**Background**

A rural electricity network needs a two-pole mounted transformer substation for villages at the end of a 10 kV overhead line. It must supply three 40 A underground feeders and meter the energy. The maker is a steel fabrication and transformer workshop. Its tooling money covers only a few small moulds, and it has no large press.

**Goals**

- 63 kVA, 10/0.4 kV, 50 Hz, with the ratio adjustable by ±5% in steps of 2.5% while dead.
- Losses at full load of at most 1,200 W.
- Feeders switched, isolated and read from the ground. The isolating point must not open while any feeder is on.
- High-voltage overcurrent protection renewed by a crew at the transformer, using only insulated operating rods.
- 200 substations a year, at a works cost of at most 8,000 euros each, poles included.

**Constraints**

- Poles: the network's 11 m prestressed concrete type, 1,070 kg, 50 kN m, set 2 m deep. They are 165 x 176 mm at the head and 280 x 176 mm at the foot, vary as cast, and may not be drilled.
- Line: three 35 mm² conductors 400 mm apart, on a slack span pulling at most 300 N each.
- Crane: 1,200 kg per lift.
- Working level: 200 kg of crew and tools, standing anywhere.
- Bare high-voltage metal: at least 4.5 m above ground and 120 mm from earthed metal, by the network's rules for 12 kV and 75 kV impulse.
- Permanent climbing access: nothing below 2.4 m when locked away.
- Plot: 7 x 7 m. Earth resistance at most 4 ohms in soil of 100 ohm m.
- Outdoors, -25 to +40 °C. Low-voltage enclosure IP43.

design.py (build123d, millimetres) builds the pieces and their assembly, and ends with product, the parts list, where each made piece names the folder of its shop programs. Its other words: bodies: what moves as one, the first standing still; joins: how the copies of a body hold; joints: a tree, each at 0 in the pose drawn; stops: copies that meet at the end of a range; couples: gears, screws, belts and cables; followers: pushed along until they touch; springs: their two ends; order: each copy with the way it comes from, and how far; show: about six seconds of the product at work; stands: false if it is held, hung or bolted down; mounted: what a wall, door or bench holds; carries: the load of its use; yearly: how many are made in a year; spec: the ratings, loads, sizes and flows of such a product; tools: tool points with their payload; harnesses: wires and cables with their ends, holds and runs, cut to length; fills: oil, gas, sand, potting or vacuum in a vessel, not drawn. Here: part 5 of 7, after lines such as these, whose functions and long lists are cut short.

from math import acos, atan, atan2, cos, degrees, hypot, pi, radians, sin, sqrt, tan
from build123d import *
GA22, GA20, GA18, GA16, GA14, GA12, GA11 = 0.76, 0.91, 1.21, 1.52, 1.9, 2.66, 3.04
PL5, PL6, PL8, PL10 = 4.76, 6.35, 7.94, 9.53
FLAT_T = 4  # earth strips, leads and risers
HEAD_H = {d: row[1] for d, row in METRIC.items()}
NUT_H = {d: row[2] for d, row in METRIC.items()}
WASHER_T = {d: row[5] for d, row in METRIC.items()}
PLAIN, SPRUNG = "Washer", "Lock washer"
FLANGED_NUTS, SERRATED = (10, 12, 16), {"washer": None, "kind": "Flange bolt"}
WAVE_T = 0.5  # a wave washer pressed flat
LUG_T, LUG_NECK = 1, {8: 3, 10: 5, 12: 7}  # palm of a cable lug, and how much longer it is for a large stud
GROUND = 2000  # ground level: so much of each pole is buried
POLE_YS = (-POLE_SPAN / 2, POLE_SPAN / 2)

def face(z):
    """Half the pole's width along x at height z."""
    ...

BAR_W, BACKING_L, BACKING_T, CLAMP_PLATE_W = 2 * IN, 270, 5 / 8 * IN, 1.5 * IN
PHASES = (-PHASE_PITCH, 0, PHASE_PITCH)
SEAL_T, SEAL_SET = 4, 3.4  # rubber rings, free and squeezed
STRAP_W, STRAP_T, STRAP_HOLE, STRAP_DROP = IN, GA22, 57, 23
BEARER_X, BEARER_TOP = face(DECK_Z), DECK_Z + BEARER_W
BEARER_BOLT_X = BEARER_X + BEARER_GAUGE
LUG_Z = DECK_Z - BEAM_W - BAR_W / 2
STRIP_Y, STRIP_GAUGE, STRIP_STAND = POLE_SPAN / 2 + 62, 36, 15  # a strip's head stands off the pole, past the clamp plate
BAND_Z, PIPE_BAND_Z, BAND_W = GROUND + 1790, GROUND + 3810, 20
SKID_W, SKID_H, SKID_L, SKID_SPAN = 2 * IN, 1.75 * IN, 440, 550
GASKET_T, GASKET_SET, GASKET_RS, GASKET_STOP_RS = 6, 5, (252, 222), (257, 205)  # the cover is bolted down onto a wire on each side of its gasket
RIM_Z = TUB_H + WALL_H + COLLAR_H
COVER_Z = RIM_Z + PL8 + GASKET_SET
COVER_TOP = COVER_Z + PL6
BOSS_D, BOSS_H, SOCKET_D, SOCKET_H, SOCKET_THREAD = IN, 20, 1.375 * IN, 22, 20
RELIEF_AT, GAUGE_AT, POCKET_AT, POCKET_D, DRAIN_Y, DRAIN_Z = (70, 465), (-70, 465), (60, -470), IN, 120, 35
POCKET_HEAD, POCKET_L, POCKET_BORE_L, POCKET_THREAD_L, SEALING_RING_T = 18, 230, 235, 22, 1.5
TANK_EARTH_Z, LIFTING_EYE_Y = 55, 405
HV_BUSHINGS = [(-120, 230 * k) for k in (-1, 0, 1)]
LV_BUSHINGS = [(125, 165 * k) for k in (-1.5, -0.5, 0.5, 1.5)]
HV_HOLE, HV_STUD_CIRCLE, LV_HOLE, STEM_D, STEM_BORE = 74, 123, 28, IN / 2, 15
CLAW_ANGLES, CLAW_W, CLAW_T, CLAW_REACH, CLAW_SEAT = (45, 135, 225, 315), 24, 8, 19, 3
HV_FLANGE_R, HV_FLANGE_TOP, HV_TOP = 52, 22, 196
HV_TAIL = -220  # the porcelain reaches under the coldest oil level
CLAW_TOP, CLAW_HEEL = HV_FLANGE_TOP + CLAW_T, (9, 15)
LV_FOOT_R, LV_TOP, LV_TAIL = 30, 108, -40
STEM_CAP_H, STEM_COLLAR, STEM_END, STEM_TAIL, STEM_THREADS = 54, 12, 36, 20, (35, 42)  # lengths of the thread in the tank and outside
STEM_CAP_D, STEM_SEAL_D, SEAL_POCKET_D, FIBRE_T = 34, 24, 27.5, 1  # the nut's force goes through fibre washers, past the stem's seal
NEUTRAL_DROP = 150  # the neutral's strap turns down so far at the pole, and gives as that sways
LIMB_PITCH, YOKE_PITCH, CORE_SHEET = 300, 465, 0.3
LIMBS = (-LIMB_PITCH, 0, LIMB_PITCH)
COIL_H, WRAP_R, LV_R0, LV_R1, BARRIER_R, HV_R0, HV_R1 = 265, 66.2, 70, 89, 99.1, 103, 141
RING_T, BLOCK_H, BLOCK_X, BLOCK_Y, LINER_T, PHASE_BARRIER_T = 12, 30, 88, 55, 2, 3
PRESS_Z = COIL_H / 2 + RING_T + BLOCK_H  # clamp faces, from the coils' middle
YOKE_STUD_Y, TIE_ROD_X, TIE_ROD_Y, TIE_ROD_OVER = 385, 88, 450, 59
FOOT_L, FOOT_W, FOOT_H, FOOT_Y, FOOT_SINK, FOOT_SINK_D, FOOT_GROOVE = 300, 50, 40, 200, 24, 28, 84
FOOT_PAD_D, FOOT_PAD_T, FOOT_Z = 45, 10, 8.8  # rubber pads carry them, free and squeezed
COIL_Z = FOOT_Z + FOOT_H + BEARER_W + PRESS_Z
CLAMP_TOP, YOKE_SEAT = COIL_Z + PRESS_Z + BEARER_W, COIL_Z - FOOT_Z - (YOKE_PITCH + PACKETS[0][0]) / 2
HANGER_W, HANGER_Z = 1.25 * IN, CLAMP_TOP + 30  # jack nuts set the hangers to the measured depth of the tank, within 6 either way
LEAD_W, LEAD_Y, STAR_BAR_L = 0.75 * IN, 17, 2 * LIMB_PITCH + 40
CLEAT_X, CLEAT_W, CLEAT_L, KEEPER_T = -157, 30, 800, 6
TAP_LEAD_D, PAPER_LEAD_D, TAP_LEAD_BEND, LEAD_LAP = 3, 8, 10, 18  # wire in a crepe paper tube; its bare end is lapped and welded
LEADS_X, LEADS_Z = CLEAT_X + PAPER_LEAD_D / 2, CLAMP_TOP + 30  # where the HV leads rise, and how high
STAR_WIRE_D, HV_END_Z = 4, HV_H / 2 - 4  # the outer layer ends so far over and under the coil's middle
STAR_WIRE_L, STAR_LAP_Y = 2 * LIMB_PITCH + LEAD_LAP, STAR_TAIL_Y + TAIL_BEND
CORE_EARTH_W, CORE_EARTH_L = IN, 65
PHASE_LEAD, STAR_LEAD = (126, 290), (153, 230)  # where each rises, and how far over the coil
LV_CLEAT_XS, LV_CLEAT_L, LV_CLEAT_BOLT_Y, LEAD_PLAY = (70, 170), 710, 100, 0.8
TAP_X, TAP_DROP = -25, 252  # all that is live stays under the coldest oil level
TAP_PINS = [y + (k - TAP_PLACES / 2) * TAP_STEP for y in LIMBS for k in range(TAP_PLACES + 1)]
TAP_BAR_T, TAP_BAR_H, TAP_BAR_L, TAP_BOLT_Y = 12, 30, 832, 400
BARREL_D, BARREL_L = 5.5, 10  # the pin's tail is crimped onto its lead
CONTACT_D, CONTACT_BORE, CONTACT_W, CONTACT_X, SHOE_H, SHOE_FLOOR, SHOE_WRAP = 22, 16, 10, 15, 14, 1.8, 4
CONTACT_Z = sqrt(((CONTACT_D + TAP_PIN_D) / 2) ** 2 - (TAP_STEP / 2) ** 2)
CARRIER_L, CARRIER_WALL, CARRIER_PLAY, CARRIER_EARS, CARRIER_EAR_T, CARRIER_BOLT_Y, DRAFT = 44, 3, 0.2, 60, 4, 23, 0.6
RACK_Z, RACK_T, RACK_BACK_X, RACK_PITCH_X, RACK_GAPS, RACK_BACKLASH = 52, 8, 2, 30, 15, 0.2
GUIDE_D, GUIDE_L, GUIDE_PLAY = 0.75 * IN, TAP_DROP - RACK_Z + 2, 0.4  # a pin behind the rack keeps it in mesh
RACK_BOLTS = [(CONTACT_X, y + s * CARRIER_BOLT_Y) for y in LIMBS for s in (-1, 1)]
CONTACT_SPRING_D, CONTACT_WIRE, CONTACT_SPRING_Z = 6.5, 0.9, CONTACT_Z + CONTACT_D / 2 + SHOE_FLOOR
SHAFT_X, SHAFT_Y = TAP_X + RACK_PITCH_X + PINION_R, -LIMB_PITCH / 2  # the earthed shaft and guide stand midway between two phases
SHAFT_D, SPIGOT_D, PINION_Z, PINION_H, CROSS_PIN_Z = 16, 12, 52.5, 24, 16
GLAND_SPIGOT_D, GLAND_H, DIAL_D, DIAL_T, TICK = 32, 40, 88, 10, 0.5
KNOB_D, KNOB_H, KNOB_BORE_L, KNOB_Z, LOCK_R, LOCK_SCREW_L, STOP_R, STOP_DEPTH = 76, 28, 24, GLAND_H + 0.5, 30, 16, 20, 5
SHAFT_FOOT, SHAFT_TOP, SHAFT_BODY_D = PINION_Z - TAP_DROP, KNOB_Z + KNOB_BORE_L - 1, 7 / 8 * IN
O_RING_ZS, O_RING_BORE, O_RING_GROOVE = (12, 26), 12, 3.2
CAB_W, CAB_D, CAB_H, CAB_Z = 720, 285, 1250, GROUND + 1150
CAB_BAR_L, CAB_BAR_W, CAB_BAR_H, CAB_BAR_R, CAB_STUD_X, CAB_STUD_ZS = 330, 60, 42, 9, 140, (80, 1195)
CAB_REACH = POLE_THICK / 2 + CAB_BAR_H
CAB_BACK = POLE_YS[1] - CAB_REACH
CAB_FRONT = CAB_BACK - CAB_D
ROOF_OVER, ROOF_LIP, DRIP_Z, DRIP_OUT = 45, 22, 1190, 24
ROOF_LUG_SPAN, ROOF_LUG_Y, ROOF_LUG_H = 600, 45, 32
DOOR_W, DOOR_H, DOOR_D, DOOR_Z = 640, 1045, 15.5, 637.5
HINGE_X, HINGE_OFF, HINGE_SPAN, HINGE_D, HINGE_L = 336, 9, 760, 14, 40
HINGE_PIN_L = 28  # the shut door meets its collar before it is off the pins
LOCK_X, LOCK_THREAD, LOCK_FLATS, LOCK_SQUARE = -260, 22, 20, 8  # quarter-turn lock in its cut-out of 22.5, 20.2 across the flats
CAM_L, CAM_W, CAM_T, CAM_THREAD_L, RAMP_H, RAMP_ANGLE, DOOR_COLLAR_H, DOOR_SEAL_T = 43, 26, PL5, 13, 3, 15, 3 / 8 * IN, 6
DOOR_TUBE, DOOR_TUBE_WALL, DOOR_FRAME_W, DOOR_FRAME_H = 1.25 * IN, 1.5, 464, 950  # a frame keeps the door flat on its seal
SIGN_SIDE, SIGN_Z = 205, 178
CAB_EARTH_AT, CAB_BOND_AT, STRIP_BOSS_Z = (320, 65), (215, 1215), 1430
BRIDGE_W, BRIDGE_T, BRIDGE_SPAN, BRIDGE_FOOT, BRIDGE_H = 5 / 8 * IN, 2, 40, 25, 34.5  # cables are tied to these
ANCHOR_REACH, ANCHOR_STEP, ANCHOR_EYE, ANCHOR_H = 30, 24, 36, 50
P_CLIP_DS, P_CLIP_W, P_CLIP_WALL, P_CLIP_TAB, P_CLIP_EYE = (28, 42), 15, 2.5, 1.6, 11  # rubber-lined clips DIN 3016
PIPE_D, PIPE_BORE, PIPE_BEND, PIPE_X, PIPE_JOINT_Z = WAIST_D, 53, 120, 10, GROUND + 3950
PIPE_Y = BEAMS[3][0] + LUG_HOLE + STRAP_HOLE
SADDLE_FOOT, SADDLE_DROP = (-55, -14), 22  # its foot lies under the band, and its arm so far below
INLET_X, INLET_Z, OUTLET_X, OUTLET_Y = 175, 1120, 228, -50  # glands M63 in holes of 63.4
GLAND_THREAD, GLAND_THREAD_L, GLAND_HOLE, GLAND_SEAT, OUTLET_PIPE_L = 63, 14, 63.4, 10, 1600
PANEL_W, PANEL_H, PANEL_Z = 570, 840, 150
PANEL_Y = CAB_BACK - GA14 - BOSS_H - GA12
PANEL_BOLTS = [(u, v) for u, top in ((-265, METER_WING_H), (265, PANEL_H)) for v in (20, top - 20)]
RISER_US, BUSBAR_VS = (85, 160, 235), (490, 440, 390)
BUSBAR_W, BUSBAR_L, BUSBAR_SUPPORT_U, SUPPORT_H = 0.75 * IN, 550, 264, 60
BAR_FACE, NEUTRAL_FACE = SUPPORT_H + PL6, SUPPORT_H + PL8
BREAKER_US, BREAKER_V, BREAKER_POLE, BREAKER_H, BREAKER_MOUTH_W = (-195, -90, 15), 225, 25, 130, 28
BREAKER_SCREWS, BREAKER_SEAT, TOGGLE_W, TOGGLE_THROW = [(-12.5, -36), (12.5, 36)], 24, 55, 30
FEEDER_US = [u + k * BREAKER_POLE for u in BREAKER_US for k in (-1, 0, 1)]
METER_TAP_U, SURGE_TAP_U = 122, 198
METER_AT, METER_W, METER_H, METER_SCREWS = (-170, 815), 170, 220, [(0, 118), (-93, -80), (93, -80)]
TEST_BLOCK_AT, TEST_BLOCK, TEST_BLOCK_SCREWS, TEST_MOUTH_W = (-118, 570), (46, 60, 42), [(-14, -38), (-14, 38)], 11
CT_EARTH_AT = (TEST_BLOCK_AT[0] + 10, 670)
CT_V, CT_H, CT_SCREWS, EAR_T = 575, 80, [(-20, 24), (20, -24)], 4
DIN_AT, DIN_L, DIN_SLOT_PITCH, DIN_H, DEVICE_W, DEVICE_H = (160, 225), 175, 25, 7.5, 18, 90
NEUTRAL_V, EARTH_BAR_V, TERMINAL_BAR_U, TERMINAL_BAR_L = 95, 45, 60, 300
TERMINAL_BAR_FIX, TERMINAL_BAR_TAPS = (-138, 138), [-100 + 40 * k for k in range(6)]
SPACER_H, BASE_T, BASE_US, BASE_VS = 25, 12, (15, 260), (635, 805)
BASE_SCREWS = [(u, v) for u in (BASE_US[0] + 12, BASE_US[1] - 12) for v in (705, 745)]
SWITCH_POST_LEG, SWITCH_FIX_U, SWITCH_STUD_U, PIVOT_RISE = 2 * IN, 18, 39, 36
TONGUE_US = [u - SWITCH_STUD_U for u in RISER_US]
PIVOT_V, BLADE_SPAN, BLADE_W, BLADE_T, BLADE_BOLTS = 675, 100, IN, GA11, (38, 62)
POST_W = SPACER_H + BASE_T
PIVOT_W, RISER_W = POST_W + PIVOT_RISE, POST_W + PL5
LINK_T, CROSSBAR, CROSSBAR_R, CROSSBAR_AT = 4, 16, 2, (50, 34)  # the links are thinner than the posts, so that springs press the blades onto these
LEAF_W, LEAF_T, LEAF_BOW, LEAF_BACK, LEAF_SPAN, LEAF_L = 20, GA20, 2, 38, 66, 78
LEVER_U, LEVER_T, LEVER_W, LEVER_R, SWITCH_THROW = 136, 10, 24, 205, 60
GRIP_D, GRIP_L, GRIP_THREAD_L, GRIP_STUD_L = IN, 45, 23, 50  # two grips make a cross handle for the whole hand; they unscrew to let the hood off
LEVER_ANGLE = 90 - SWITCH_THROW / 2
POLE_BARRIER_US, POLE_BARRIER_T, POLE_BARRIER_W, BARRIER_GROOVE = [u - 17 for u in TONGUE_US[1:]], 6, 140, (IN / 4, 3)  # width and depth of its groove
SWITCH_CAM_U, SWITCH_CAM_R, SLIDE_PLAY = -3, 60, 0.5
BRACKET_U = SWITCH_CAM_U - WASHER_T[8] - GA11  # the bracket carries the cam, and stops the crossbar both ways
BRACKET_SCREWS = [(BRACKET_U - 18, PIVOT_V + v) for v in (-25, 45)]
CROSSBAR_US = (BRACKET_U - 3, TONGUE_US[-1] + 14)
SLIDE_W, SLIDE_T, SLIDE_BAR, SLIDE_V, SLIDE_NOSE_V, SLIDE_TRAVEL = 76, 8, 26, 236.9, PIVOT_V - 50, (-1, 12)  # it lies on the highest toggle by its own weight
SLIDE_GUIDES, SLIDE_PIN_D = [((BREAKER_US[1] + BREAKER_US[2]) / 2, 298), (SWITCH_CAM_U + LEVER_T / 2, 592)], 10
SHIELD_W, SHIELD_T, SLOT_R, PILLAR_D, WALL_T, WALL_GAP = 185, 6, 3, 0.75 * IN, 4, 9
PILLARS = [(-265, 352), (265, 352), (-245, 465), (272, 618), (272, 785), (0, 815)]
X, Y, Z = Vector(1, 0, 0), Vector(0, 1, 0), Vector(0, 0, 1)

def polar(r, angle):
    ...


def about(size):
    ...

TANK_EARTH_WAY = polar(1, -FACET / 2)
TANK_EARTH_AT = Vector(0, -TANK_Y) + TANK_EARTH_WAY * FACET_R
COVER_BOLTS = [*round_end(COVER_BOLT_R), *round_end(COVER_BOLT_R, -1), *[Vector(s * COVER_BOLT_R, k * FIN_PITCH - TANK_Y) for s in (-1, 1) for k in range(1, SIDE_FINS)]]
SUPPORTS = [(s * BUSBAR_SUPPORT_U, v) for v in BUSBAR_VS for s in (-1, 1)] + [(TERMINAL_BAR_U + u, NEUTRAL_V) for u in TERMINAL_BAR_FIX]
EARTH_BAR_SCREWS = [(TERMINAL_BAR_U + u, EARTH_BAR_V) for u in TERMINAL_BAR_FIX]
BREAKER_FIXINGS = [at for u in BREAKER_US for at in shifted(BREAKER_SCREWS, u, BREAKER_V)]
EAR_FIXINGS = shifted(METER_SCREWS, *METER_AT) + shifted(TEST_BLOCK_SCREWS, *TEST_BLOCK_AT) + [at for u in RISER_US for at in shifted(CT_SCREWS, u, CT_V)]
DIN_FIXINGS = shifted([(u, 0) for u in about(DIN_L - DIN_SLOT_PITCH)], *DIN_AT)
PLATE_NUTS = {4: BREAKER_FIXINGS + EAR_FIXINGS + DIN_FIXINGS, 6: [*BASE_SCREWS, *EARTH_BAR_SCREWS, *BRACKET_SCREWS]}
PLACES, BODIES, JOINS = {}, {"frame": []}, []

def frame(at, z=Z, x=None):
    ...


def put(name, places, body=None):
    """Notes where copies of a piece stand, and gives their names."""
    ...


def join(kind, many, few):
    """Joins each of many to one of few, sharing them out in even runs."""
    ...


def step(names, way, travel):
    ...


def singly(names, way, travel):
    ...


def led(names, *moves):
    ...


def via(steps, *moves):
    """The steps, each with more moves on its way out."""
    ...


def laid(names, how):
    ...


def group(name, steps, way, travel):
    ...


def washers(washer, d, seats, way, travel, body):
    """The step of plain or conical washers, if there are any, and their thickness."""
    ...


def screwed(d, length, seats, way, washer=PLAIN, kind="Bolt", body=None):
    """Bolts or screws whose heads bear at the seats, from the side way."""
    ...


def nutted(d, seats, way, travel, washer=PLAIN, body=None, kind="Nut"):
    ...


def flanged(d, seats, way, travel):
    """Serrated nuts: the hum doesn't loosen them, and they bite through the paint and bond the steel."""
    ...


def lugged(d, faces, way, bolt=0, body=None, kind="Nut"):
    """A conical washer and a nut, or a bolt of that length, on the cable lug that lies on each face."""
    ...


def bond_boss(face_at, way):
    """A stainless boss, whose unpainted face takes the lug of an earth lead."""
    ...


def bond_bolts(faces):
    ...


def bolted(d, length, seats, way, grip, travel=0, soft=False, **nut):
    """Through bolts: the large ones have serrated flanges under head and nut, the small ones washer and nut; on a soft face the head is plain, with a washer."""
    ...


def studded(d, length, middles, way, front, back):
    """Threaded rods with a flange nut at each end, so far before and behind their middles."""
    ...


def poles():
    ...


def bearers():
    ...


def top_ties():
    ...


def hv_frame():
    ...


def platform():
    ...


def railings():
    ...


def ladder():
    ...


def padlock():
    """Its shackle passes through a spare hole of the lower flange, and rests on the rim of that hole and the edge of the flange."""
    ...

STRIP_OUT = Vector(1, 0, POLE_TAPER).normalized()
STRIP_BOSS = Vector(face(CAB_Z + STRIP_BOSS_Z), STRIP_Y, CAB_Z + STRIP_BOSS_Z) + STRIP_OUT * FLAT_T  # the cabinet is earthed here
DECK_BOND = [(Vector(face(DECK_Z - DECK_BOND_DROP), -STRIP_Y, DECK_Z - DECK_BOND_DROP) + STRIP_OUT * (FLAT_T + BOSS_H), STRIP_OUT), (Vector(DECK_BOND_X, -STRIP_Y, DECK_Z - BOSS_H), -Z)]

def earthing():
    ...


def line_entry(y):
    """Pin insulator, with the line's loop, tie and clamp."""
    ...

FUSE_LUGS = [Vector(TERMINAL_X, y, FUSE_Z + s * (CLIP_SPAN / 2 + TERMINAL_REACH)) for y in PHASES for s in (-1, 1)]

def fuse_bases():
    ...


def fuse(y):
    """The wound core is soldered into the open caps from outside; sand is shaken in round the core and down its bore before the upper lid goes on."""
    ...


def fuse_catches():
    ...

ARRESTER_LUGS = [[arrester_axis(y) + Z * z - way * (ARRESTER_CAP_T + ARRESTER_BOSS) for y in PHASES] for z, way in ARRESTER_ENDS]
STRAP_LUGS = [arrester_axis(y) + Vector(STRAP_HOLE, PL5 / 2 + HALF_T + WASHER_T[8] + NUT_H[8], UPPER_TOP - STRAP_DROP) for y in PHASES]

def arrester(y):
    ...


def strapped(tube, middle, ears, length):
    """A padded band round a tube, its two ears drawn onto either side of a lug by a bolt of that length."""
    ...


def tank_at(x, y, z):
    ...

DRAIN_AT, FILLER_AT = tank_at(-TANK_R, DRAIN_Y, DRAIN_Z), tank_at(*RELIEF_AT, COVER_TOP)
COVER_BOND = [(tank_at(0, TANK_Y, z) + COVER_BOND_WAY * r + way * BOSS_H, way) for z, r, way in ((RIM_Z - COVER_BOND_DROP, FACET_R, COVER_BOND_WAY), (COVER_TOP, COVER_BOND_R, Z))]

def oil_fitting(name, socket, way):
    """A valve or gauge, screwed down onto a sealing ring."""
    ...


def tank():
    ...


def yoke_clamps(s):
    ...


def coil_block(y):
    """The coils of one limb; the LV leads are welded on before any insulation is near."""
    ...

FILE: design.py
def active_part():
    top = COIL_Z + COIL_H / 2
    yokes = put("Yoke", [frame(tank_at(0, 0, COIL_Z + s * YOKE_PITCH / 2), Z * s) for s in (-1, 1)])
    limbs = put("Outer limb", [frame(tank_at(0, s * LIMB_PITCH, COIL_Z), Z, X * s) for s in (-1, 1)]) + put("Middle limb", [Pos(tank_at(0, 0, COIL_Z))])
    join("glue", limbs * 2, yokes)  # the sheets are interleaved at the corners, clamped and varnished
    steps = [{"put": yokes[:1]}, step(limbs, Z, 120), *yoke_clamps(-1), step(put("Core foot", [Pos(tank_at(0, y, FOOT_Z)) for y in (-FOOT_Y, FOOT_Y)]), -Z, 20)]
    steps += bolted(10, 35, [tank_at(x, y, FOOT_Z + FOOT_SINK) for x in (-TIE_ROD_X, TIE_ROD_X) for y in (-FOOT_Y, FOOT_Y)], -Z, FOOT_H - FOOT_SINK + PL5, soft=True)
    steps += [s for y in LIMBS for s in coil_block(y)]
    plates = put("Phase barrier", [frame(tank_at(0, y - PHASE_BARRIER_T / 2, COIL_Z), Y, Z) for y in about(LIMB_PITCH)])
    star = put("Star bar", [frame(tank_at(STAR_LEAD[0] + FLAT_T / 2, -LEAD_Y, top + STAR_LEAD[1] - LEAD_W / 2), X)])
    join("glue", plates * 2, ["End ring-3", "End ring-4"])
    join("weld", [f"Star lead-{k + 1}" for k in range(len(LIMBS))], star)
    steps += [step(plates, Z, YOKE_PITCH + 20), step(yokes[1:], Z, 130), *yoke_clamps(1)]
    earth, rise = tank_at(TIE_ROD_X, -FOOT_Y, CLAMP_TOP), WASHER_T[10]
    steps += singly(put("Washer M10", [Pos(earth)]) + put("Core earth", [Pos(earth + Vector(-TIE_ROD_X, 0, rise))]), Z, CORE_EARTH_L + 10)
    steps += bolted(10, 25, [earth + Z * (rise + LINER_T)], Z, rise + LINER_T + PL5)
    for name, s, bolt_y in (("Lead cleat", -1, FOOT_Y), ("LV cleat", 1, LV_CLEAT_BOLT_Y)):
        *heads, nuts = bolted(10, 35, [tank_at(s * TIE_ROD_X, y, CLAMP_TOP + RING_T) for y in (-bolt_y, bolt_y)], Z, RING_T + PL5, soft=True)
        steps += [step(put(name, [Pos(tank_at(0, 0, CLAMP_TOP))]), Z, 160), *heads, *via([nuts], X * (s * 100))]
    steps.append(step(star, X, 20))
    rods = [tank_at(x, y, 0) for y in (-TIE_ROD_Y, TIE_ROD_Y) for x in (-TIE_ROD_X, TIE_ROD_X)]
    steps.append(step(put("Stud M12x540", [Pos(p + Z * (CLAMP_TOP + TIE_ROD_OVER)) for p in rods]), Z, 550))
    for pair, s in ((rods[::2], -1), (rods[1::2], 1)):
        steps += via(flanged(12, [p + Z * (COIL_Z - PRESS_Z - PL5) for p in pair], -Z, 28), X * (s * 100))
    steps += flanged(12, [p + Z * CLAMP_TOP for p in rods], Z, TIE_ROD_OVER + 2)
    steps.append(step(put("Flange nut M12", [frame(p + Z * HANGER_Z, -Z) for p in rods]), Z, TIE_ROD_OVER))  # the jack nuts
    steps += [{"group": "cover", "steps": cover()}, led(["@cover"], Z * 35, -X * 40, Z * 500)]
    for pair, s in ((rods[:2], -1), (rods[2:], 1)):
        steps += via(flanged(12, [p + Z * (HANGER_Z + PL5) for p in pair], Z, 26), Y * (s * 200))
    return steps + hv_connections() + lugged(12, HV_TAIL_LUGS, -Z, kind="Brass nut") + lugged(12, LV_TAIL_LUGS, -Z, kind="Brass nut")


def hv_connections():
    """The leads that hang from the tap changer, and the star point, are welded to the tails of the coils, outside the guards."""
    coils, keeper = [f"HV coil-{k + 1}" for k in range(len(LIMBS))], put("Lead keeper", [frame(tank_at(CLEAT_X, 0, CLAMP_TOP + RING_T / 2), -X)])
    star = put("Star wire", [frame(tank_at(LEADS_X - (TAP_LEAD_D + STAR_WIRE_D) / 2, LIMBS[0] + STAR_LAP_Y, COIL_Z - HV_END_Z), Y)])
    for name in TAP_LEADS:
        join("weld", [f"{name}-{k + 1}" for k in range(len(PLACES[name]))], coils)
    join("glue", keeper, ["Lead cleat-1"])
    join("weld", coils, star)
    return [step(keeper + star, -X, 30)]

def bushings(kind, places, tail, top):
    """Gaskets, porcelain, stems and caps of the HV or the LV bushings."""
    def at(z):
        return [Pos(tank_at(x, y, COVER_TOP + z)) for x, y in places]

    sunk = (SEAL_SET - SEAL_T) / 2
    steps = [step(put(f"{kind} gasket", at(sunk)), Z, 60), step(put(f"{kind} bushing", at(0)), Z, 40 - tail)]
    if kind == "LV":
        steps += [step(put("LV gasket", at(sunk - PL6 - SEAL_SET)), -Z, 30), step(put("LV bushing foot", at(0)), -Z, 30)]
    stems, collars = put(f"{kind} stem", at(0)), put("Stem collar", at(tail - FIBRE_T - STEM_COLLAR))
    join("solder", collars, stems)
    steps += [step(put("Collar washer", at(tail - FIBRE_T)), -Z, 20), *group(f"{kind} stems", [{"put": stems}, step(collars, -Z, 40)], -Z, top - tail + 100)]
    steps += [step(put("Stem seal", at(top + sunk)) + put("Cap washer", at(top)), Z, 100), step(put("Stem cap", at(top + SEAL_SET)), Z, 100)]
    steps += nutted(12, [p.position for p in at(top + SEAL_SET + STEM_CAP_H)], Z, STEM_END + 2, washer=None, kind="Brass nut")
    return [*steps, step(put("Brass washer M12", at(top + SEAL_SET + STEM_CAP_H + NUT_H[12])), Z, STEM_END)]


def stem_faces(places, tail, top):
    """Where lugs lie on the stems, in the tank and outside."""
    return [[tank_at(x, y, COVER_TOP + z) for x, y in places] for z in (tail - FIBRE_T - STEM_COLLAR, top + SEAL_SET + STEM_CAP_H + NUT_H[12] + WASHER_T[12])]


HV_TAIL_LUGS, HV_LUGS = stem_faces(HV_BUSHINGS, HV_TAIL, HV_TOP)
LV_TAIL_LUGS, LV_LUGS = stem_faces(LV_BUSHINGS, LV_TAIL, LV_TOP)
TAP_AT = tank_at(TAP_X, 0, COVER_Z - TAP_DROP)
SHAFT_AT = tank_at(SHAFT_X, SHAFT_Y, COVER_Z)
KNOB_AT = SHAFT_AT + Z * KNOB_Z
TAP_LEADS = {"Tap lead": "Paper tube", "Middle tap lead": "Middle paper tube", "Long tap lead": "Long paper tube"}


def tap_leads(pins):
    """Each lead is sleeved and crimped into its pin on the bench; neighbouring pins go to either side of the winding's break."""
    leads, sleeved = [], []
    for k, y in enumerate(TAP_PINS):
        wire, tube = (put(name, [Pos(tank_at(0, y, 0))]) for name in list(TAP_LEADS.items())[k // 2 % len(TAP_LEADS)])
        leads += wire
        sleeved.append({"put": tube, "along": wire[0]})
    join("crimp", leads, pins)
    return group("tap leads", [{"put": leads}, *sleeved, step(pins, X, BARREL_L + 2)], -X, 40)


def tap_changer():
    bar, pins = put("Tap bar", [frame(TAP_AT - X * (TAP_BAR_T / 2), X)]), put("Tap pin", [frame(TAP_AT + Y * y, X) for y in TAP_PINS])
    join("press", pins, bar)
    strip = [{"put": bar}, *tap_leads(pins), *singly(put("Contact carrier", [Pos(TAP_AT + Y * y) for y in LIMBS], "tap rack"), Y, TAP_BAR_L)]
    for k, y in enumerate(LIMBS, 1):
        middle = TAP_AT + Vector(CONTACT_X, y, CONTACT_Z)
        strip += singly(put("Contact ring", [frame(middle - X * (CONTACT_W / 2), X)], f"contact {k}") + put("Contact shoe", [Pos(middle)], f"contact {k}"), Z, 60)
    strip.append(step(put("Contact spring", [Pos(TAP_AT + Vector(CONTACT_X, y, CONTACT_SPRING_Z)) for y in LIMBS], "tap rack"), Z, 30))
    strip.append(step(put("Tap rack", [Pos(TAP_AT + Z * RACK_Z)], "tap rack"), Z, 20))
    strip += screwed(5, 20, [TAP_AT + Vector(*at, RACK_Z + RACK_T) for at in RACK_BOLTS], Z, washer=None, body="tap rack")
    strip.append(step(put("Lock nut M5", [frame(TAP_AT + Vector(*at, RACK_Z - CARRIER_EAR_T), -Z) for at in RACK_BOLTS], "tap rack"), -Z, 10))
    pinion_at = SHAFT_AT + Z * SHAFT_FOOT
    shaft, rings = put("Tap shaft", [Pos(SHAFT_AT)], "tap knob"), put("O ring", [Pos(SHAFT_AT + Z * z) for z in O_RING_ZS], "tap knob")
    pinion, knob = put("Tap pinion", [Pos(pinion_at)], "tap knob"), put("Tap knob", [Pos(KNOB_AT)], "tap knob")
    cross_pins = [put(f"Spring pin 4x{length}", [frame(p + Vector(0, -length / 2, CROSS_PIN_Z), Y)], "tap knob")[0] for p, length in ((pinion_at, 24), (KNOB_AT, 40))]
    stop = put("Spring pin 5x10", [Pos(KNOB_AT + Vector(-STOP_R, 0, 1 - STOP_DEPTH))], "tap knob")
    join("press", cross_pins, shaft)
    join("press", stop, knob)
    steps = group("tap shaft", [{"put": shaft}, step(rings, Z, 60), step(pinion, -Z, 30), step(cross_pins[:1], Y, 30)], -Z, 100)
    steps += [*group("tap knob", [{"put": knob}, step(stop, -Z, 15)], Z, 30), step(cross_pins[1:], Y, 45)]
    steps += screwed(6, LOCK_SCREW_L, [KNOB_AT + Vector(LOCK_R, 0, DIAL_T)], Z, washer=None, body="tap lock") + group("tap strip", strip, -Z, 100)
    return steps + bolted(8, 30, [TAP_AT + Vector(-TAP_BAR_T / 2 - PL5, y) for y in (-TAP_BOLT_Y, TAP_BOLT_Y)], -X, TAP_BAR_T + PL5, kind="Lock nut")


def cover():
    plate = put("Tank cover", [Pos(tank_at(0, 0, COVER_Z))])
    claws = [Pos(tank_at(x, y, COVER_TOP)) * Rot(0, 0, a) * Pos(HV_STUD_CIRCLE / 2, 0) for x, y in HV_BUSHINGS for a in CLAW_ANGLES]
    above = put("Lifting eye", [frame(tank_at(0, y, COVER_TOP), X) for y in (-LIFTING_EYE_Y, LIFTING_EYE_Y)]) + put("Stud M10x45", [p * Pos(0, 0, 45) for p in claws])
    above += put("Oil socket", [Pos(tank_at(*at, COVER_TOP)) for at in (RELIEF_AT, GAUGE_AT)])
    above += put("Thermometer pocket", [Pos(tank_at(*POCKET_AT, COVER_TOP))]) + put("Tap gland", [Pos(SHAFT_AT)]) + bond_boss(*COVER_BOND[1])
    below = put("Core hanger", [Pos(tank_at(0, y, HANGER_Z)) for y in (-TIE_ROD_Y, TIE_ROD_Y)])
    below += put("Tap hanger", [frame(TAP_AT + Vector(-TAP_BAR_T / 2, y), -X, Z) for y in (-TAP_BOLT_Y, TAP_BOLT_Y)])
    below += put("Rack guide", [frame(tank_at(TAP_X + RACK_BACK_X - GUIDE_PLAY - GUIDE_D / 2, SHAFT_Y, COVER_Z), -Z)])
    join("weld", above + below, plate)
    steps = [{"put": plate}, step(above, Z, POCKET_L + 10), step(below, -Z, 20), *bushings("HV", HV_BUSHINGS, HV_TAIL, HV_TOP)]
    names = put("Bushing claw", claws)
    for k, a in enumerate(CLAW_ANGLES):
        alike = slice(k, None, len(CLAW_ANGLES))
        steps += via([step(names[alike], Z, 25), *flanged(10, [p.position + Z * CLAW_TOP for p in claws[alike]], Z, 17)], polar(25, a), Z * 300)
    steps += bushings("LV", LV_BUSHINGS, LV_TAIL, LV_TOP) + tap_changer()
    steps += oil_fitting("Relief valve", FILLER_AT, Z) + oil_fitting("Oil gauge", tank_at(*GAUGE_AT, COVER_TOP), Z)
    return steps + screwed(12, 20, [tank_at(*POCKET_AT, COVER_TOP + POCKET_HEAD)], Z)


def transformer():
    steps = [*tank(), step(put("Cover gasket", [Pos(tank_at(0, 0, COVER_Z - (GASKET_T + GASKET_SET) / 2))]), Z, 20), *group("active part", active_part(), Z, 950)]
    steps.append(step(put("Bolt M10x35", [frame(p + tank_at(0, 0, RIM_Z), -Z) for p in COVER_BOLTS]), -Z, 950))
    steps += flanged(10, [p + tank_at(0, 0, COVER_TOP) for p in COVER_BOLTS], Z, 18)
    steps = group("transformer", steps + bond_bolts(COVER_BOND), -X, 800)
    for s in (-1, 1):
        steps += via(bolted(12, 25, [(s * BEARER_BOLT_X, y, BEARER_TOP - PL5) for y in about(SKID_SPAN)], -Z, 2 * PL5), X * (s * 60))
    return steps + screwed(10, 20, [TANK_EARTH_AT + tank_at(0, 0, TANK_EARTH_Z) + TANK_EARTH_WAY * (BOSS_H + FLAT_T)], TANK_EARTH_WAY, **SERRATED)


def neutral_earth():
    """The strap lies over the neutral's lug and its washer, so that the load current passes from the lug straight into brass."""
    washer, rise = washers(SPRUNG, 12, [LV_LUGS[-1] + Z * LUG_T], Z, 24, None)
    at = LV_LUGS[-1] + Z * (LUG_T + rise)
    aside = face(at.Z - NEUTRAL_DROP - FLAT_T / 2) + FLAT_T + STRAP_W / 2 - at.X
    strap = put("Neutral strap", [frame(at, Z, Vector(aside, STRIP_Y + BAR_W / 2 - at.Y))])
    join("weld", strap, ["Pole strip-2"])
    return [*washer, step(strap, Z, STEM_END), *nutted(12, [at + Z * FLAT_T], Z, 24, washer=None, kind="Brass nut")]


OUT = -Y  # out of the cabinet


def panel(u, v, w=0):
    return Vector(u, PANEL_Y - w, CAB_Z + PANEL_Z + v)


def on_panel(places, w=0, x=X):
    return [frame(panel(u, v, w), OUT, x) for u, v in places]


CT_STUD = panel(*CT_EARTH_AT, NUT_H[6])
SWITCH_LUGS = [panel(u, PIVOT_V + BLADE_SPAN, RISER_W) for u in RISER_US]
FEEDER_LUGS, SURGE_LUGS, METER_LUGS = ([panel(u, BUSBAR_VS[k % 3], BAR_FACE) for k, u in enumerate(us)] for us in (FEEDER_US, [SURGE_TAP_U] * 3, [METER_TAP_U] * 3))
NEUTRAL_LUGS, EARTH_LUGS = ([panel(TERMINAL_BAR_U + u, v, w) for u in TERMINAL_BAR_TAPS] for v, w in ((NEUTRAL_V, NEUTRAL_FACE), (EARTH_BAR_V, SPACER_H + PL8)))


def through_blades(d, length, vs, under_head, under_nut):
    """Bolts and lock nuts through each pair of blades, so far from the pivot."""
    seats = [panel(u, PIVOT_V + v, PIVOT_W) for u in TONGUE_US for v in vs]
    nuts = put(f"Lock nut M{d}", [frame(p + X * (PL5 + BLADE_T + under_nut), X) for p in seats], "switch")
    return [*screwed(d, length, [p - X * (BLADE_T + under_head) for p in seats], -X, washer=None, body="switch"), step(nuts, X, 16)]


def edgewise(us, way=X):
    return [frame(panel(u, PIVOT_V, PIVOT_W), way, Z) for u in us]


def knife_switch():
    rows = (PIVOT_V, PIVOT_V + BLADE_SPAN)
    steps = [{"put": put("Switch base", on_panel([(0, 0)], SPACER_H))}, step(put("Base sleeve", on_panel([(u, v) for u in RISER_US for v in rows], SPACER_H)), OUT, 20)]
    steps += [step(put(name, [frame(panel(u, v, POST_W), -Z) for u in TONGUE_US]), OUT, 20) for name, v in zip(("Hinge post", "Contact post"), rows)]
    steps += bolted(6, 25, [panel(u + SWITCH_FIX_U, rows[0], RISER_W) for u in TONGUE_US], OUT, PL5 + BASE_T)
    steps.append(step(put("Tapped plate", on_panel([(u, rows[1]) for u in TONGUE_US], SPACER_H - PL8)), -OUT, 20))
    steps += screwed(6, 25, [panel(u + SWITCH_FIX_U, rows[1], RISER_W) for u in TONGUE_US], OUT, SPRUNG)
    risers = [put(name, on_panel([(u, PIVOT_V)], RISER_W, -Z))[0] for name, u in zip(("Short riser", "Middle riser", "Long riser"), RISER_US)]
    steps += [step(risers, OUT, 20), *bolted(8, 35, [panel(u, rows[0], SPACER_H) for u in RISER_US], -OUT, BASE_T + PL5 + FLAT_T, soft=True, washer=SPRUNG)]
    bar = put("Switch crossbar", [frame(panel(CROSSBAR_US[0], PIVOT_V + CROSSBAR_AT[0], PIVOT_W + CROSSBAR_AT[1]), X)], "switch")
    links, lever = put("Blade link", edgewise([u + (PL5 - LINK_T) / 2 for u in TONGUE_US]), "switch"), put("Switch lever", edgewise([LEVER_U]), "switch")
    blades = put("Switch blade", edgewise([u + side for u in TONGUE_US for side in (-BLADE_T, PL5)]), "switch")
    cam, barriers = put("Switch cam", edgewise([SWITCH_CAM_U]), "switch"), put("Pole barrier", edgewise(POLE_BARRIER_US))
    join("glue", links + lever + cam, bar)
    join("glue", barriers, ["Switch base-1"])
    moving = [{"put": bar}, *singly(links[:2] + lever + links[2:], X, 180), step(cam, -X, 30), step(blades, -OUT, 30)]
    left, right = edgewise([u - BLADE_T for u in TONGUE_US], -X), edgewise([u + PL5 + BLADE_T for u in TONGUE_US])
    moving += [step(put("Blade spring", left + right, "switch"), -OUT, 30), *through_blades(5, 25, BLADE_BOLTS, LEAF_BOW + LEAF_T, LEAF_BOW + LEAF_T)]
    pivots, nuts = through_blades(8, 25, [0], 0, WAVE_T)
    return [*steps, *group("blades", moving, OUT, 50), pivots, step(put("Wave washer M8", right, "switch"), X, 16), nuts, step(barriers, Z, 180)]


def switch_bracket():
    head, nut = (panel(u, PIVOT_V, PIVOT_W) for u in (BRACKET_U, SWITCH_CAM_U + LEVER_T + SLIDE_PLAY / 2))
    steps = [step(put("Switch bracket", edgewise([BRACKET_U])), -X, 20), *screwed(6, 12, [panel(u, v, GA11) for u, v in BRACKET_SCREWS], OUT, SPRUNG)]
    steps.append(step(put("Washer M8", edgewise([BRACKET_U + GA11])), -Z, 80))
    return steps + screwed(8, 30, [head], -X, washer=None) + nutted(8, [nut], X, 17, washer=None, kind="Lock nut")


def interlock():
    """The slide is put on its guides on the bench; its nose then goes sideways under the cam, and the guides are bolted from behind."""
    guides, bar = put("Slide guide", on_panel(SLIDE_GUIDES)), put("Interlock slide", on_panel([(0, 0)], SLIDE_W), "interlock")
    nuts = nutted(8, [panel(u, v, SLIDE_W + SLIDE_T + SLIDE_PLAY / 2) for u, v in SLIDE_GUIDES], OUT, 16, kind="Lock nut")
    steps = [{"group": "interlock", "steps": [{"put": guides}, step(bar, OUT, 30), *nuts]}, led(["@interlock"], Z * 2, -X * SLIDE_BAR, Z * 10, OUT * 150)]
    return steps + screwed(6, 16, [panel(u, v, -GA12) for u, v in SLIDE_GUIDES], -OUT, **SERRATED)


def lv_panel():
    plate = put("Mounting plate", on_panel([(0, 0)]))
    clinched = [name for d, places in PLATE_NUTS.items() for name in put(f"Clinch nut M{d}", [frame(panel(u, v, -GA12), -OUT) for u, v in places])]
    join("press", clinched, plate)
    steps = [{"put": plate}, step(clinched, -OUT, 10)]
    steps += [step(put("Spacer", on_panel(BASE_SCREWS + EARTH_BAR_SCREWS)), OUT, 20), *group("knife switch", knife_switch(), OUT, 200)]
    steps += screwed(6, 50, [panel(u, v, POST_W) for u, v in BASE_SCREWS], OUT, kind="Screw") + switch_bracket()
    steps.append(step(put("Current transformer", on_panel([(u, CT_V) for u in RISER_US])), -Z, 240))
    steps += [step(put("Meter", on_panel([METER_AT])) + put("Test block", on_panel([TEST_BLOCK_AT])), OUT, 50), *screwed(4, 10, [panel(u, v, EAR_T) for u, v in EAR_FIXINGS], OUT, washer=None, kind="Screw")]
    steps += [step(put("Busbar support", on_panel(SUPPORTS)) + put("Shield pillar", on_panel(PILLARS)), OUT, 20), *screwed(6, 16, [panel(u, v, -GA12) for u, v in SUPPORTS + PILLARS], -OUT, **SERRATED)]
    crossings = list(zip(RISER_US, BUSBAR_VS))
    bars = put("Busbar", on_panel([(0, v) for v in BUSBAR_VS], SUPPORT_H)) + put("Terminal bar", on_panel([(TERMINAL_BAR_U, NEUTRAL_V)], SUPPORT_H) + on_panel([(TERMINAL_BAR_U, EARTH_BAR_V)], SPACER_H))
    steps += [step(put("Busbar bush", on_panel(crossings, RISER_W + FLAT_T)), OUT, 20), step(bars, OUT, 20)]
    steps += screwed(6, 20, [panel(u, v, NEUTRAL_FACE if v == NEUTRAL_V else BAR_FACE) for u, v in SUPPORTS], OUT)
    steps += screwed(6, 45, [panel(u, v, SPACER_H + PL8) for u, v in EARTH_BAR_SCREWS], OUT, SPRUNG)
    bolts, *nuts = bolted(8, 35, [panel(u, v, BAR_FACE) for u, v in crossings], OUT, BAR_FACE - RISER_W, washer=SPRUNG)
    steps += [bolts, *via(nuts, -Z * 180, OUT * 100)]
    for k, u in enumerate(BREAKER_US, 1):
        toggle = put("Breaker toggle", [frame(panel(u, BREAKER_V, TOGGLE_W), OUT) * Rot(-TOGGLE_THROW / 2, 0, 0)], f"toggle {k}")
        steps.append(step(put("Breaker case", on_panel([(u, BREAKER_V)])) + toggle, OUT, 100))
    steps += screwed(4, 30, [panel(u, v, BREAKER_SEAT) for u, v in BREAKER_FIXINGS], OUT, washer=None, kind="Screw") + interlock()
    rail = put("DIN rail", on_panel([DIN_AT]))
    fuses, arresters = (put(name, on_panel([(u + k * DEVICE_W, DIN_AT[1]) for k in (-1, 0, 1)], DIN_H)) for name, u in (("Meter fuse", METER_TAP_U), ("LV arrester", SURGE_TAP_U)))
    join("clamp", fuses + arresters, rail)
    steps += [step(rail, OUT, 20), *screwed(4, 8, [panel(u, v, 1) for u, v in DIN_FIXINGS], OUT, washer=None, kind="Screw"), *singly(fuses + arresters, X, DIN_L)]
    steps += bolted(6, 20, [panel(*CT_EARTH_AT, -GA12)], -OUT, GA12, washer=None) + lugged(6, [CT_STUD], OUT)
    return steps + lugged(6, FEEDER_LUGS + SURGE_LUGS + METER_LUGS, OUT, 12)


def on_door(u, v, w):
    return Vector(u, CAB_FRONT - w, CAB_Z + DOOR_Z + v)


LOCK_AT = on_door(LOCK_X, 0, DOOR_D)
HINGES = [Pos(on_door(HINGE_X, v, HINGE_OFF)) for v in about(HINGE_SPAN)]
DOOR_STUD = on_door(260, -470, DOOR_D - GA14 - HEAD_H[6])  # an earth bolt, welded by its head
WALL_BOSS = Vector(CAB_W / 2 - GA14 - BOSS_H, CAB_FRONT + 45, CAB_Z + 420)
BOND_LUGS = [(Vector(CAB_BOND_AT[0], CAB_BACK + BOSS_H, CAB_Z + CAB_BOND_AT[1]), Y), (STRIP_BOSS + STRIP_OUT * BOSS_H, STRIP_OUT)]
BRIDGES = [  # under the mounting plate, then up the right wall
    *[frame((x, CAB_BACK - GA14, CAB_Z + PANEL_Z - 15), OUT) for x in (125, 15)],
    *[frame((CAB_W / 2 - GA14, PANEL_Y - 60, CAB_Z + z), -X, Z) for z in (260, 560, 900)],
]


def door():
    inner = DOOR_D - GA14
    leaf, sockets = put("Door", [frame(on_door(0, 0, 0), OUT)], "door"), put("Hinge socket half", HINGES, "door")
    stud = put("Bolt M6x16", [frame(DOOR_STUD, OUT)], "door")
    seal, sign = put("Door seal", [frame(on_door(0, 0, inner), -OUT)], "door"), put("Warning sign", [frame(on_door(0, SIGN_Z, DOOR_D), OUT)], "door")
    stiles = put("Door stile", [Pos(on_door(u, 0, inner - DOOR_TUBE / 2)) for u in about(DOOR_FRAME_W - DOOR_TUBE)], "door")
    rails = put("Door rail", [frame(on_door(0, v, inner - DOOR_TUBE / 2), X) for v in about(DOOR_FRAME_H - DOOR_TUBE)], "door")
    join("weld", sockets + stud + stiles + rails, leaf)
    join("weld", rails * 2, stiles)
    join("glue", seal + sign, leaf)
    lock = put("Lock housing", [frame(LOCK_AT, OUT)], "door") + put("Lock spindle", [frame(LOCK_AT, OUT)], "lock")
    ring, cam = put("Lock ring", [frame(on_door(LOCK_X, 0, inner), -OUT)], "door"), put("Lock cam", [frame(on_door(LOCK_X, 0, -GA14), -OUT)], "lock")
    steps = [{"put": leaf}, step(sockets, X, 20), step(stud + stiles, -OUT, 20), step(rails, -OUT, 40), step(seal, -OUT, 40), step(sign, OUT, 20), step(lock, OUT, 30), step(ring, -OUT, 30)]
    hung = step(["@door"], Z, HINGE_PIN_L + 2) | {"turn": {"at": HINGES[0].position, "axis": Z, "angle": 90}}  # cam and earth wire are fitted while it stands open
    return [{"group": "door", "steps": steps}, hung, step(cam, -OUT, 10), *screwed(6, 12, [on_door(LOCK_X, 0, -GA14 - CAM_T)], -OUT, SPRUNG, body="lock")]


GLANDS = [(Vector(INLET_X, CAB_BACK, CAB_Z + INLET_Z), Y), (Vector(OUTLET_X, CAB_BACK + OUTLET_Y, CAB_Z), -Z)]


def anchor_at(k):
    (at, way), r = GLANDS[k], P_CLIP_DS[k] / 2
    return frame(at - way * GA14, -way) * Pos(r + P_CLIP_WALL, -r - P_CLIP_EYE)


def cable_entry(k):
    """A gland, its nut, and the clip that takes the cable's pull."""
    at, way = GLANDS[k]
    out = Z * (CAB_Z + DOOR_Z - at.Z), OUT * CAB_D
    steps = [step(put("Pipe gland", [frame(at, way)]), way, 20), led(put("Gland nut", [frame(at - way * GA14, -way)]), -way * GLAND_THREAD_L, -X * 40, OUT * 80, *out)]
    steps.append(led(put(f"Cable clip {P_CLIP_DS[k]}", [frame(at - way * (GA14 + ANCHOR_EYE), -way)]), -X * 40, OUT * 80, *out))
    return steps + via(bolted(6, 12, [anchor_at(k).position - way * ANCHOR_EYE - X * P_CLIP_TAB], -X, P_CLIP_TAB + BRIDGE_T), OUT * 80, -X * 40, *out)


def cabinet():
    back = Vector(0, CAB_BACK, CAB_Z)
    shell, floor, roof = put("Cabinet shell", [Pos(back)]), put("Cabinet floor", [Pos(back)]), put("Cabinet roof", [Pos(back + Z * CAB_H)])
    front = put("Cabinet front", [frame((0, CAB_FRONT + GA14, CAB_Z), OUT)])
    earth = Vector(CAB_EARTH_AT[0], CAB_FRONT, CAB_Z + CAB_EARTH_AT[1])
    outside = put("Drip strip", [Pos(0, CAB_FRONT, CAB_Z + DRIP_Z)]) + put("Door collar", [frame(on_door(0, 0, 0), OUT)]) + put("Hinge pin half", HINGES) + put("Boss", [frame(earth, OUT)])
    bosses, stud = put("Boss", on_panel(PANEL_BOLTS, -GA12 - BOSS_H)), put("Boss", [frame(WALL_BOSS, X)])
    bond, bridges = put("Boss", [frame(BOND_LUGS[0][0], OUT)]), put("Tie bridge", BRIDGES)
    anchors = put("Cable anchor", [anchor_at(0), anchor_at(1)])
    lugs = put("Roof lug", [frame((x, CAB_FRONT + ROOF_LUG_Y, CAB_Z + CAB_H), X) for x in about(ROOF_LUG_SPAN)])
    for many, few in ((floor + roof + front + bosses + stud + bond + bridges, shell), (floor + roof + outside, front), (anchors, shell + floor), (lugs, roof)):
        join("weld", many, few)
    steps = [{"put": shell}, step(bosses + bridges[:2] + anchors[:1], OUT, 300), step(stud + bridges[2:], -X, 30), step(bond, Y, 30), step(floor, -Z, 20), step(anchors[1:], Z, 20)]
    steps += [step(front, OUT, 20), step(roof, Z, 30), step(lugs, Z, 20), step(outside, OUT, 60), *screwed(10, 16, [earth + OUT * BOSS_H], OUT)]
    steps += cable_entry(0) + cable_entry(1)
    steps += group("LV panel", lv_panel(), OUT, 300) + screwed(10, 20, [panel(u, v) for u, v in PANEL_BOLTS], OUT, **SERRATED)
    bars = [put("Cabinet bar", [frame((0, POLE_YS[1] + s * CAB_REACH, CAB_Z + z), X, Z * s) for z in CAB_STUD_ZS]) for s in (-1, 1)]
    steps = [step(bars[0], OUT, 30), *group("cabinet", steps, OUT, 300), step(bars[1], Y, 30)]
    for z, inward in zip(CAB_STUD_ZS, (Z, -Z)):
        clamp = studded(12, 300, [Vector(s * CAB_STUD_X, POLE_YS[1], CAB_Z + z) for s in (-1, 1)], Y, CAB_REACH, CAB_REACH + GA14)
        steps += clamp[:-1] + via(clamp[-1:], OUT * 150, inward * 100, OUT * CAB_D)
    return steps


def pipes():
    down, outlet = put("Down pipe", [Pos(0, 0, PIPE_JOINT_Z)]), put("Outlet pipe", [frame(GLANDS[1][0] - Z * GLAND_SEAT, -Z)])
    coupler, neck = put("Pipe coupler", [Pos(PIPE_X, PIPE_Y, PIPE_JOINT_Z - 50)]), put("Swan neck", [Pos(0, 0, PIPE_JOINT_Z)])
    join("clamp", ["Pipe gland-1", "Pipe gland-2"], down + outlet)
    join("clamp", coupler * 2, down + neck)
    saddle, band = put("Pipe saddle", [Pos(PIPE_X, POLE_YS[1], PIPE_BAND_Z - SADDLE_DROP)]), put("Pipe band", [frame((0, POLE_YS[1], PIPE_BAND_Z + BAND_W), -Z)])
    join("tie", ["Pole-2", "Pole strip-2", *saddle], band)
    straps = [s for z in (LUG_Z, PIPE_BAND_Z - SADDLE_DROP) for s in strapped(down, Vector(PIPE_X, PIPE_Y, z), -Y, 20)]
    return [step(saddle, Y, 20), laid(band, "tied"), step(down, Y, 100), *straps, step(coupler, Z, 60), step(neck, Z, 60), step(outlet, -Z, 40)]


def terminals():
    """Washers, nuts and bolts on the lugs that are fitted on site."""
    steps = lugged(8, FUSE_LUGS, X) + lugged(8, STRAP_LUGS, Y) + lugged(8, ARRESTER_LUGS[0], -Z, 16) + lugged(8, ARRESTER_LUGS[1], Z, 16)
    steps += lugged(12, HV_LUGS + LV_LUGS[:-1], Z, kind="Brass nut") + neutral_earth() + bond_bolts(BOND_LUGS + DECK_BOND)
    return steps + via(lugged(8, SWITCH_LUGS, OUT, 30), Z * 120, OUT * CAB_D) + via(lugged(8, NEUTRAL_LUGS + EARTH_LUGS[3:], OUT, 12), OUT * CAB_D)


def closing():
    shield, wall = (put(name, on_panel([(0, 0)], w)) for name, w in (("Shield", SHIELD_W), ("Shield wall", 0)))
    join("glue", wall, shield)
    steps = group("hood", [{"put": shield}, step(wall, -OUT, 20)], OUT, CAB_D) + via(screwed(6, 20, [panel(u, v, SHIELD_W + SHIELD_T) for u, v in PILLARS], OUT), OUT * 100)
    tip = polar(LEVER_R, LEVER_ANGLE)
    eye = panel(LEVER_U + LEVER_T / 2, PIVOT_V + tip.X, PIVOT_W + tip.Y)
    steps.append(step(put(f"Stud M8x{GRIP_STUD_L}", [frame(eye + X * (GRIP_STUD_L / 2), X)], "switch"), X, GRIP_STUD_L))
    steps += [led(put("Switch grip", [frame(eye + way * (LEVER_T / 2), way)], "switch"), way * GRIP_THREAD_L, OUT * CAB_D) for way in (X, -X)]
    return [*steps, *door(), *lugged(10, [WALL_BOSS - X * LUG_T], -X, 16), *lugged(6, [DOOR_STUD], -OUT, body="door")]


ORDER = [
    *poles(), *bearers(), *hv_frame(), *top_ties(), *earthing(), *platform(), *railings(), *ladder(), *padlock(), *transformer(), *fuse_bases(),
    *[s for y in PHASES for s in arrester(y) + line_entry(y)], *cabinet(), *pipes(), *terminals(), *closing(), *[s for y in PHASES for s in fuse(y)], fuse_catches(),
]

# ---------------------------------------------------------------- wiring

# Supply: 10 kV, 50 Hz, 3.6 A from the overhead line, through the fuses to the HV bushings; an arrester from each phase to the earthed frame.
# Output: 400/230 V, 91 A from the LV bushings, through the pipe to the knife switch, the busbars, three 40 A breakers and the outgoing feeders.
# Metering: 400 V from the busbars through three 2 A fuses, and 5 A from the current transformers.
# Earth: steel straps tie the neutral bushing and the tank to the strips on the poles; leads bond tank cover, deck, cabinet and door, and serrated bolts and nuts the rest of the steel.

LINE = "35 mm2 black"  # the open 10 kV wires are steel-cored aluminium, and only the air round them insulates
LINK, BOND = "50 mm2 black flex", "25 mm2 green-yellow"
FEEDER_AMPS, CT_AMPS = 40, 5
COLOURS = {"a": "brown", "b": "black", "c": "grey", "n": "blue"}
IN_TANK, ON_PANEL, IN_CABINET, ON_SITE = "Lead keeper-1", "LV arrester-3", "@LV panel", "Outlet pipe-1"  # the steps after which wires are laid

# Free length of each run
CUT_LIST = {
    "Arrester earth A": [236], "Arrester earth B": [236], "Arrester earth C": [236], "Arrester lead A": [456], "Arrester lead B": [456],
    "Arrester lead C": [456], "Cabinet bond": [317], "Cabinet earth": [240, 254], "Door earth": [360], "Dropper A": [2042], "Dropper B": [1840],
    "Dropper C": [1560], "Feeder link 1a": [207], "Feeder link 1b": [157], "Feeder link 1c": [101], "Feeder link 2a": [207], "Feeder link 2b": [157],
    "Feeder link 2c": [101], "Feeder link 3a": [207], "Feeder link 3b": [157], "Feeder link 3c": [101], "HV lead A": [205], "HV lead B": [110],
    "HV lead C": [205], "Jumper A": [933], "Jumper B": [933], "Jumper C": [933], "LV link a": [192], "LV link b": [250], "LV link c": [251],
    "LV link n": [257], "Line A": [4208], "Line B": [4076], "Line C": [3961], "Main cable": [774, 597, 438, 325, 3480, 295, 270, 280, 400, 355, 425],
    "Meter currents": [56, 165, 220, 250, 325], "Meter links": [170], "CT earth": [58], "Meter lead a": [234], "Meter lead b": [184], "Meter lead c": [119],
    "Meter voltages": [165, 255, 280, 165, 119, 115], "Neutral link": [210], "Outgoing feeders": [1690, 161, 110, 184, 239, 240, 75, 239, 175, 80, 239, 130],
    "Surge earth": [157], "Surge lead a": [233], "Surge lead b": [183], "Surge lead c": [121], "Cover bond": [270], "Deck bond": [178],
}


def nearest(name, point):
    return f"{name}-{min(range(len(PLACES[name])), key=lambda k: (PLACES[name][k].position - point).length) + 1}"


def end(on, by, at, out, **more):
    return {"on": nearest(on, at), "by": by, "at": at, "out": out, **more}


def lug(on, d, at, out, stud):
    return end(on, f"ring M{d}", at + out.normalized() * LUG_NECK.get(d, 0), out, row=stud)


def run(*via, dressed=True, **more):
    return {"via": list(via), "dressed": dressed, **more}


def hold(at, along, **how):
    return {"at": at, "along": along, **how}


def tied(k, d):
    """A cable tie round a bundle of that diameter and a bridge in the cabinet."""
    bridge = Plane(BRIDGES[k])
    return hold(bridge.origin + bridge.z_dir * (BRIDGE_H + d / 2), bridge.x_dir, tie=f"Tie bridge-{k + 1}")


def anchored(k):
    """The clip behind a gland."""
    at, way = GLANDS[k]
    return hold(at - way * (GA14 + ANCHOR_EYE), way, by=f"Cable clip {P_CLIP_DS[k]}-1")


def stripped(at, along):
    return {"by": "strip", "at": at, "along": along}


def harness(name, after, ends, runs, wires, cables=(), **holds):
    lengths = iter(CUT_LIST[name])
    for one in runs:
        *way, last = one["via"]
        one["via"] = [*[item for place in way for item in ([place, next(lengths)] if isinstance(place, str) else [place])], last]
    return {"name": name, "after": after, "ends": ends, "holds": holds, "runs": runs, "wires": wires, "cables": list(cables)}


def cable(kind, d, start, finish, cores, first=1):
    """cores: net, pin at its start, colour, amps; at its finish they take the pins from first on."""
    return {"kind": kind, "d": d, "from": start, "to": finish, "cores": [[net, pin, str(n), colour, amps] for n, (net, pin, colour, amps) in enumerate(cores, first)]}


def lead(name, after, net, size, amps, start, way, finish, holds=(), **more):
    return harness(name, after, {"a": start, "b": finish}, [run("a", *way, "b", **more)], [[net, "a.1", "b.1", size, amps]], **dict(holds))


def curve(points):
    """Points along a fair curve through (x, y, height over the ground)."""
    line, count = Edge.make_spline([Vector(x, y, GROUND + z) for x, y, z in points]), 2 * len(points)
    return [line @ (n / count) for n in range(count + 1)]
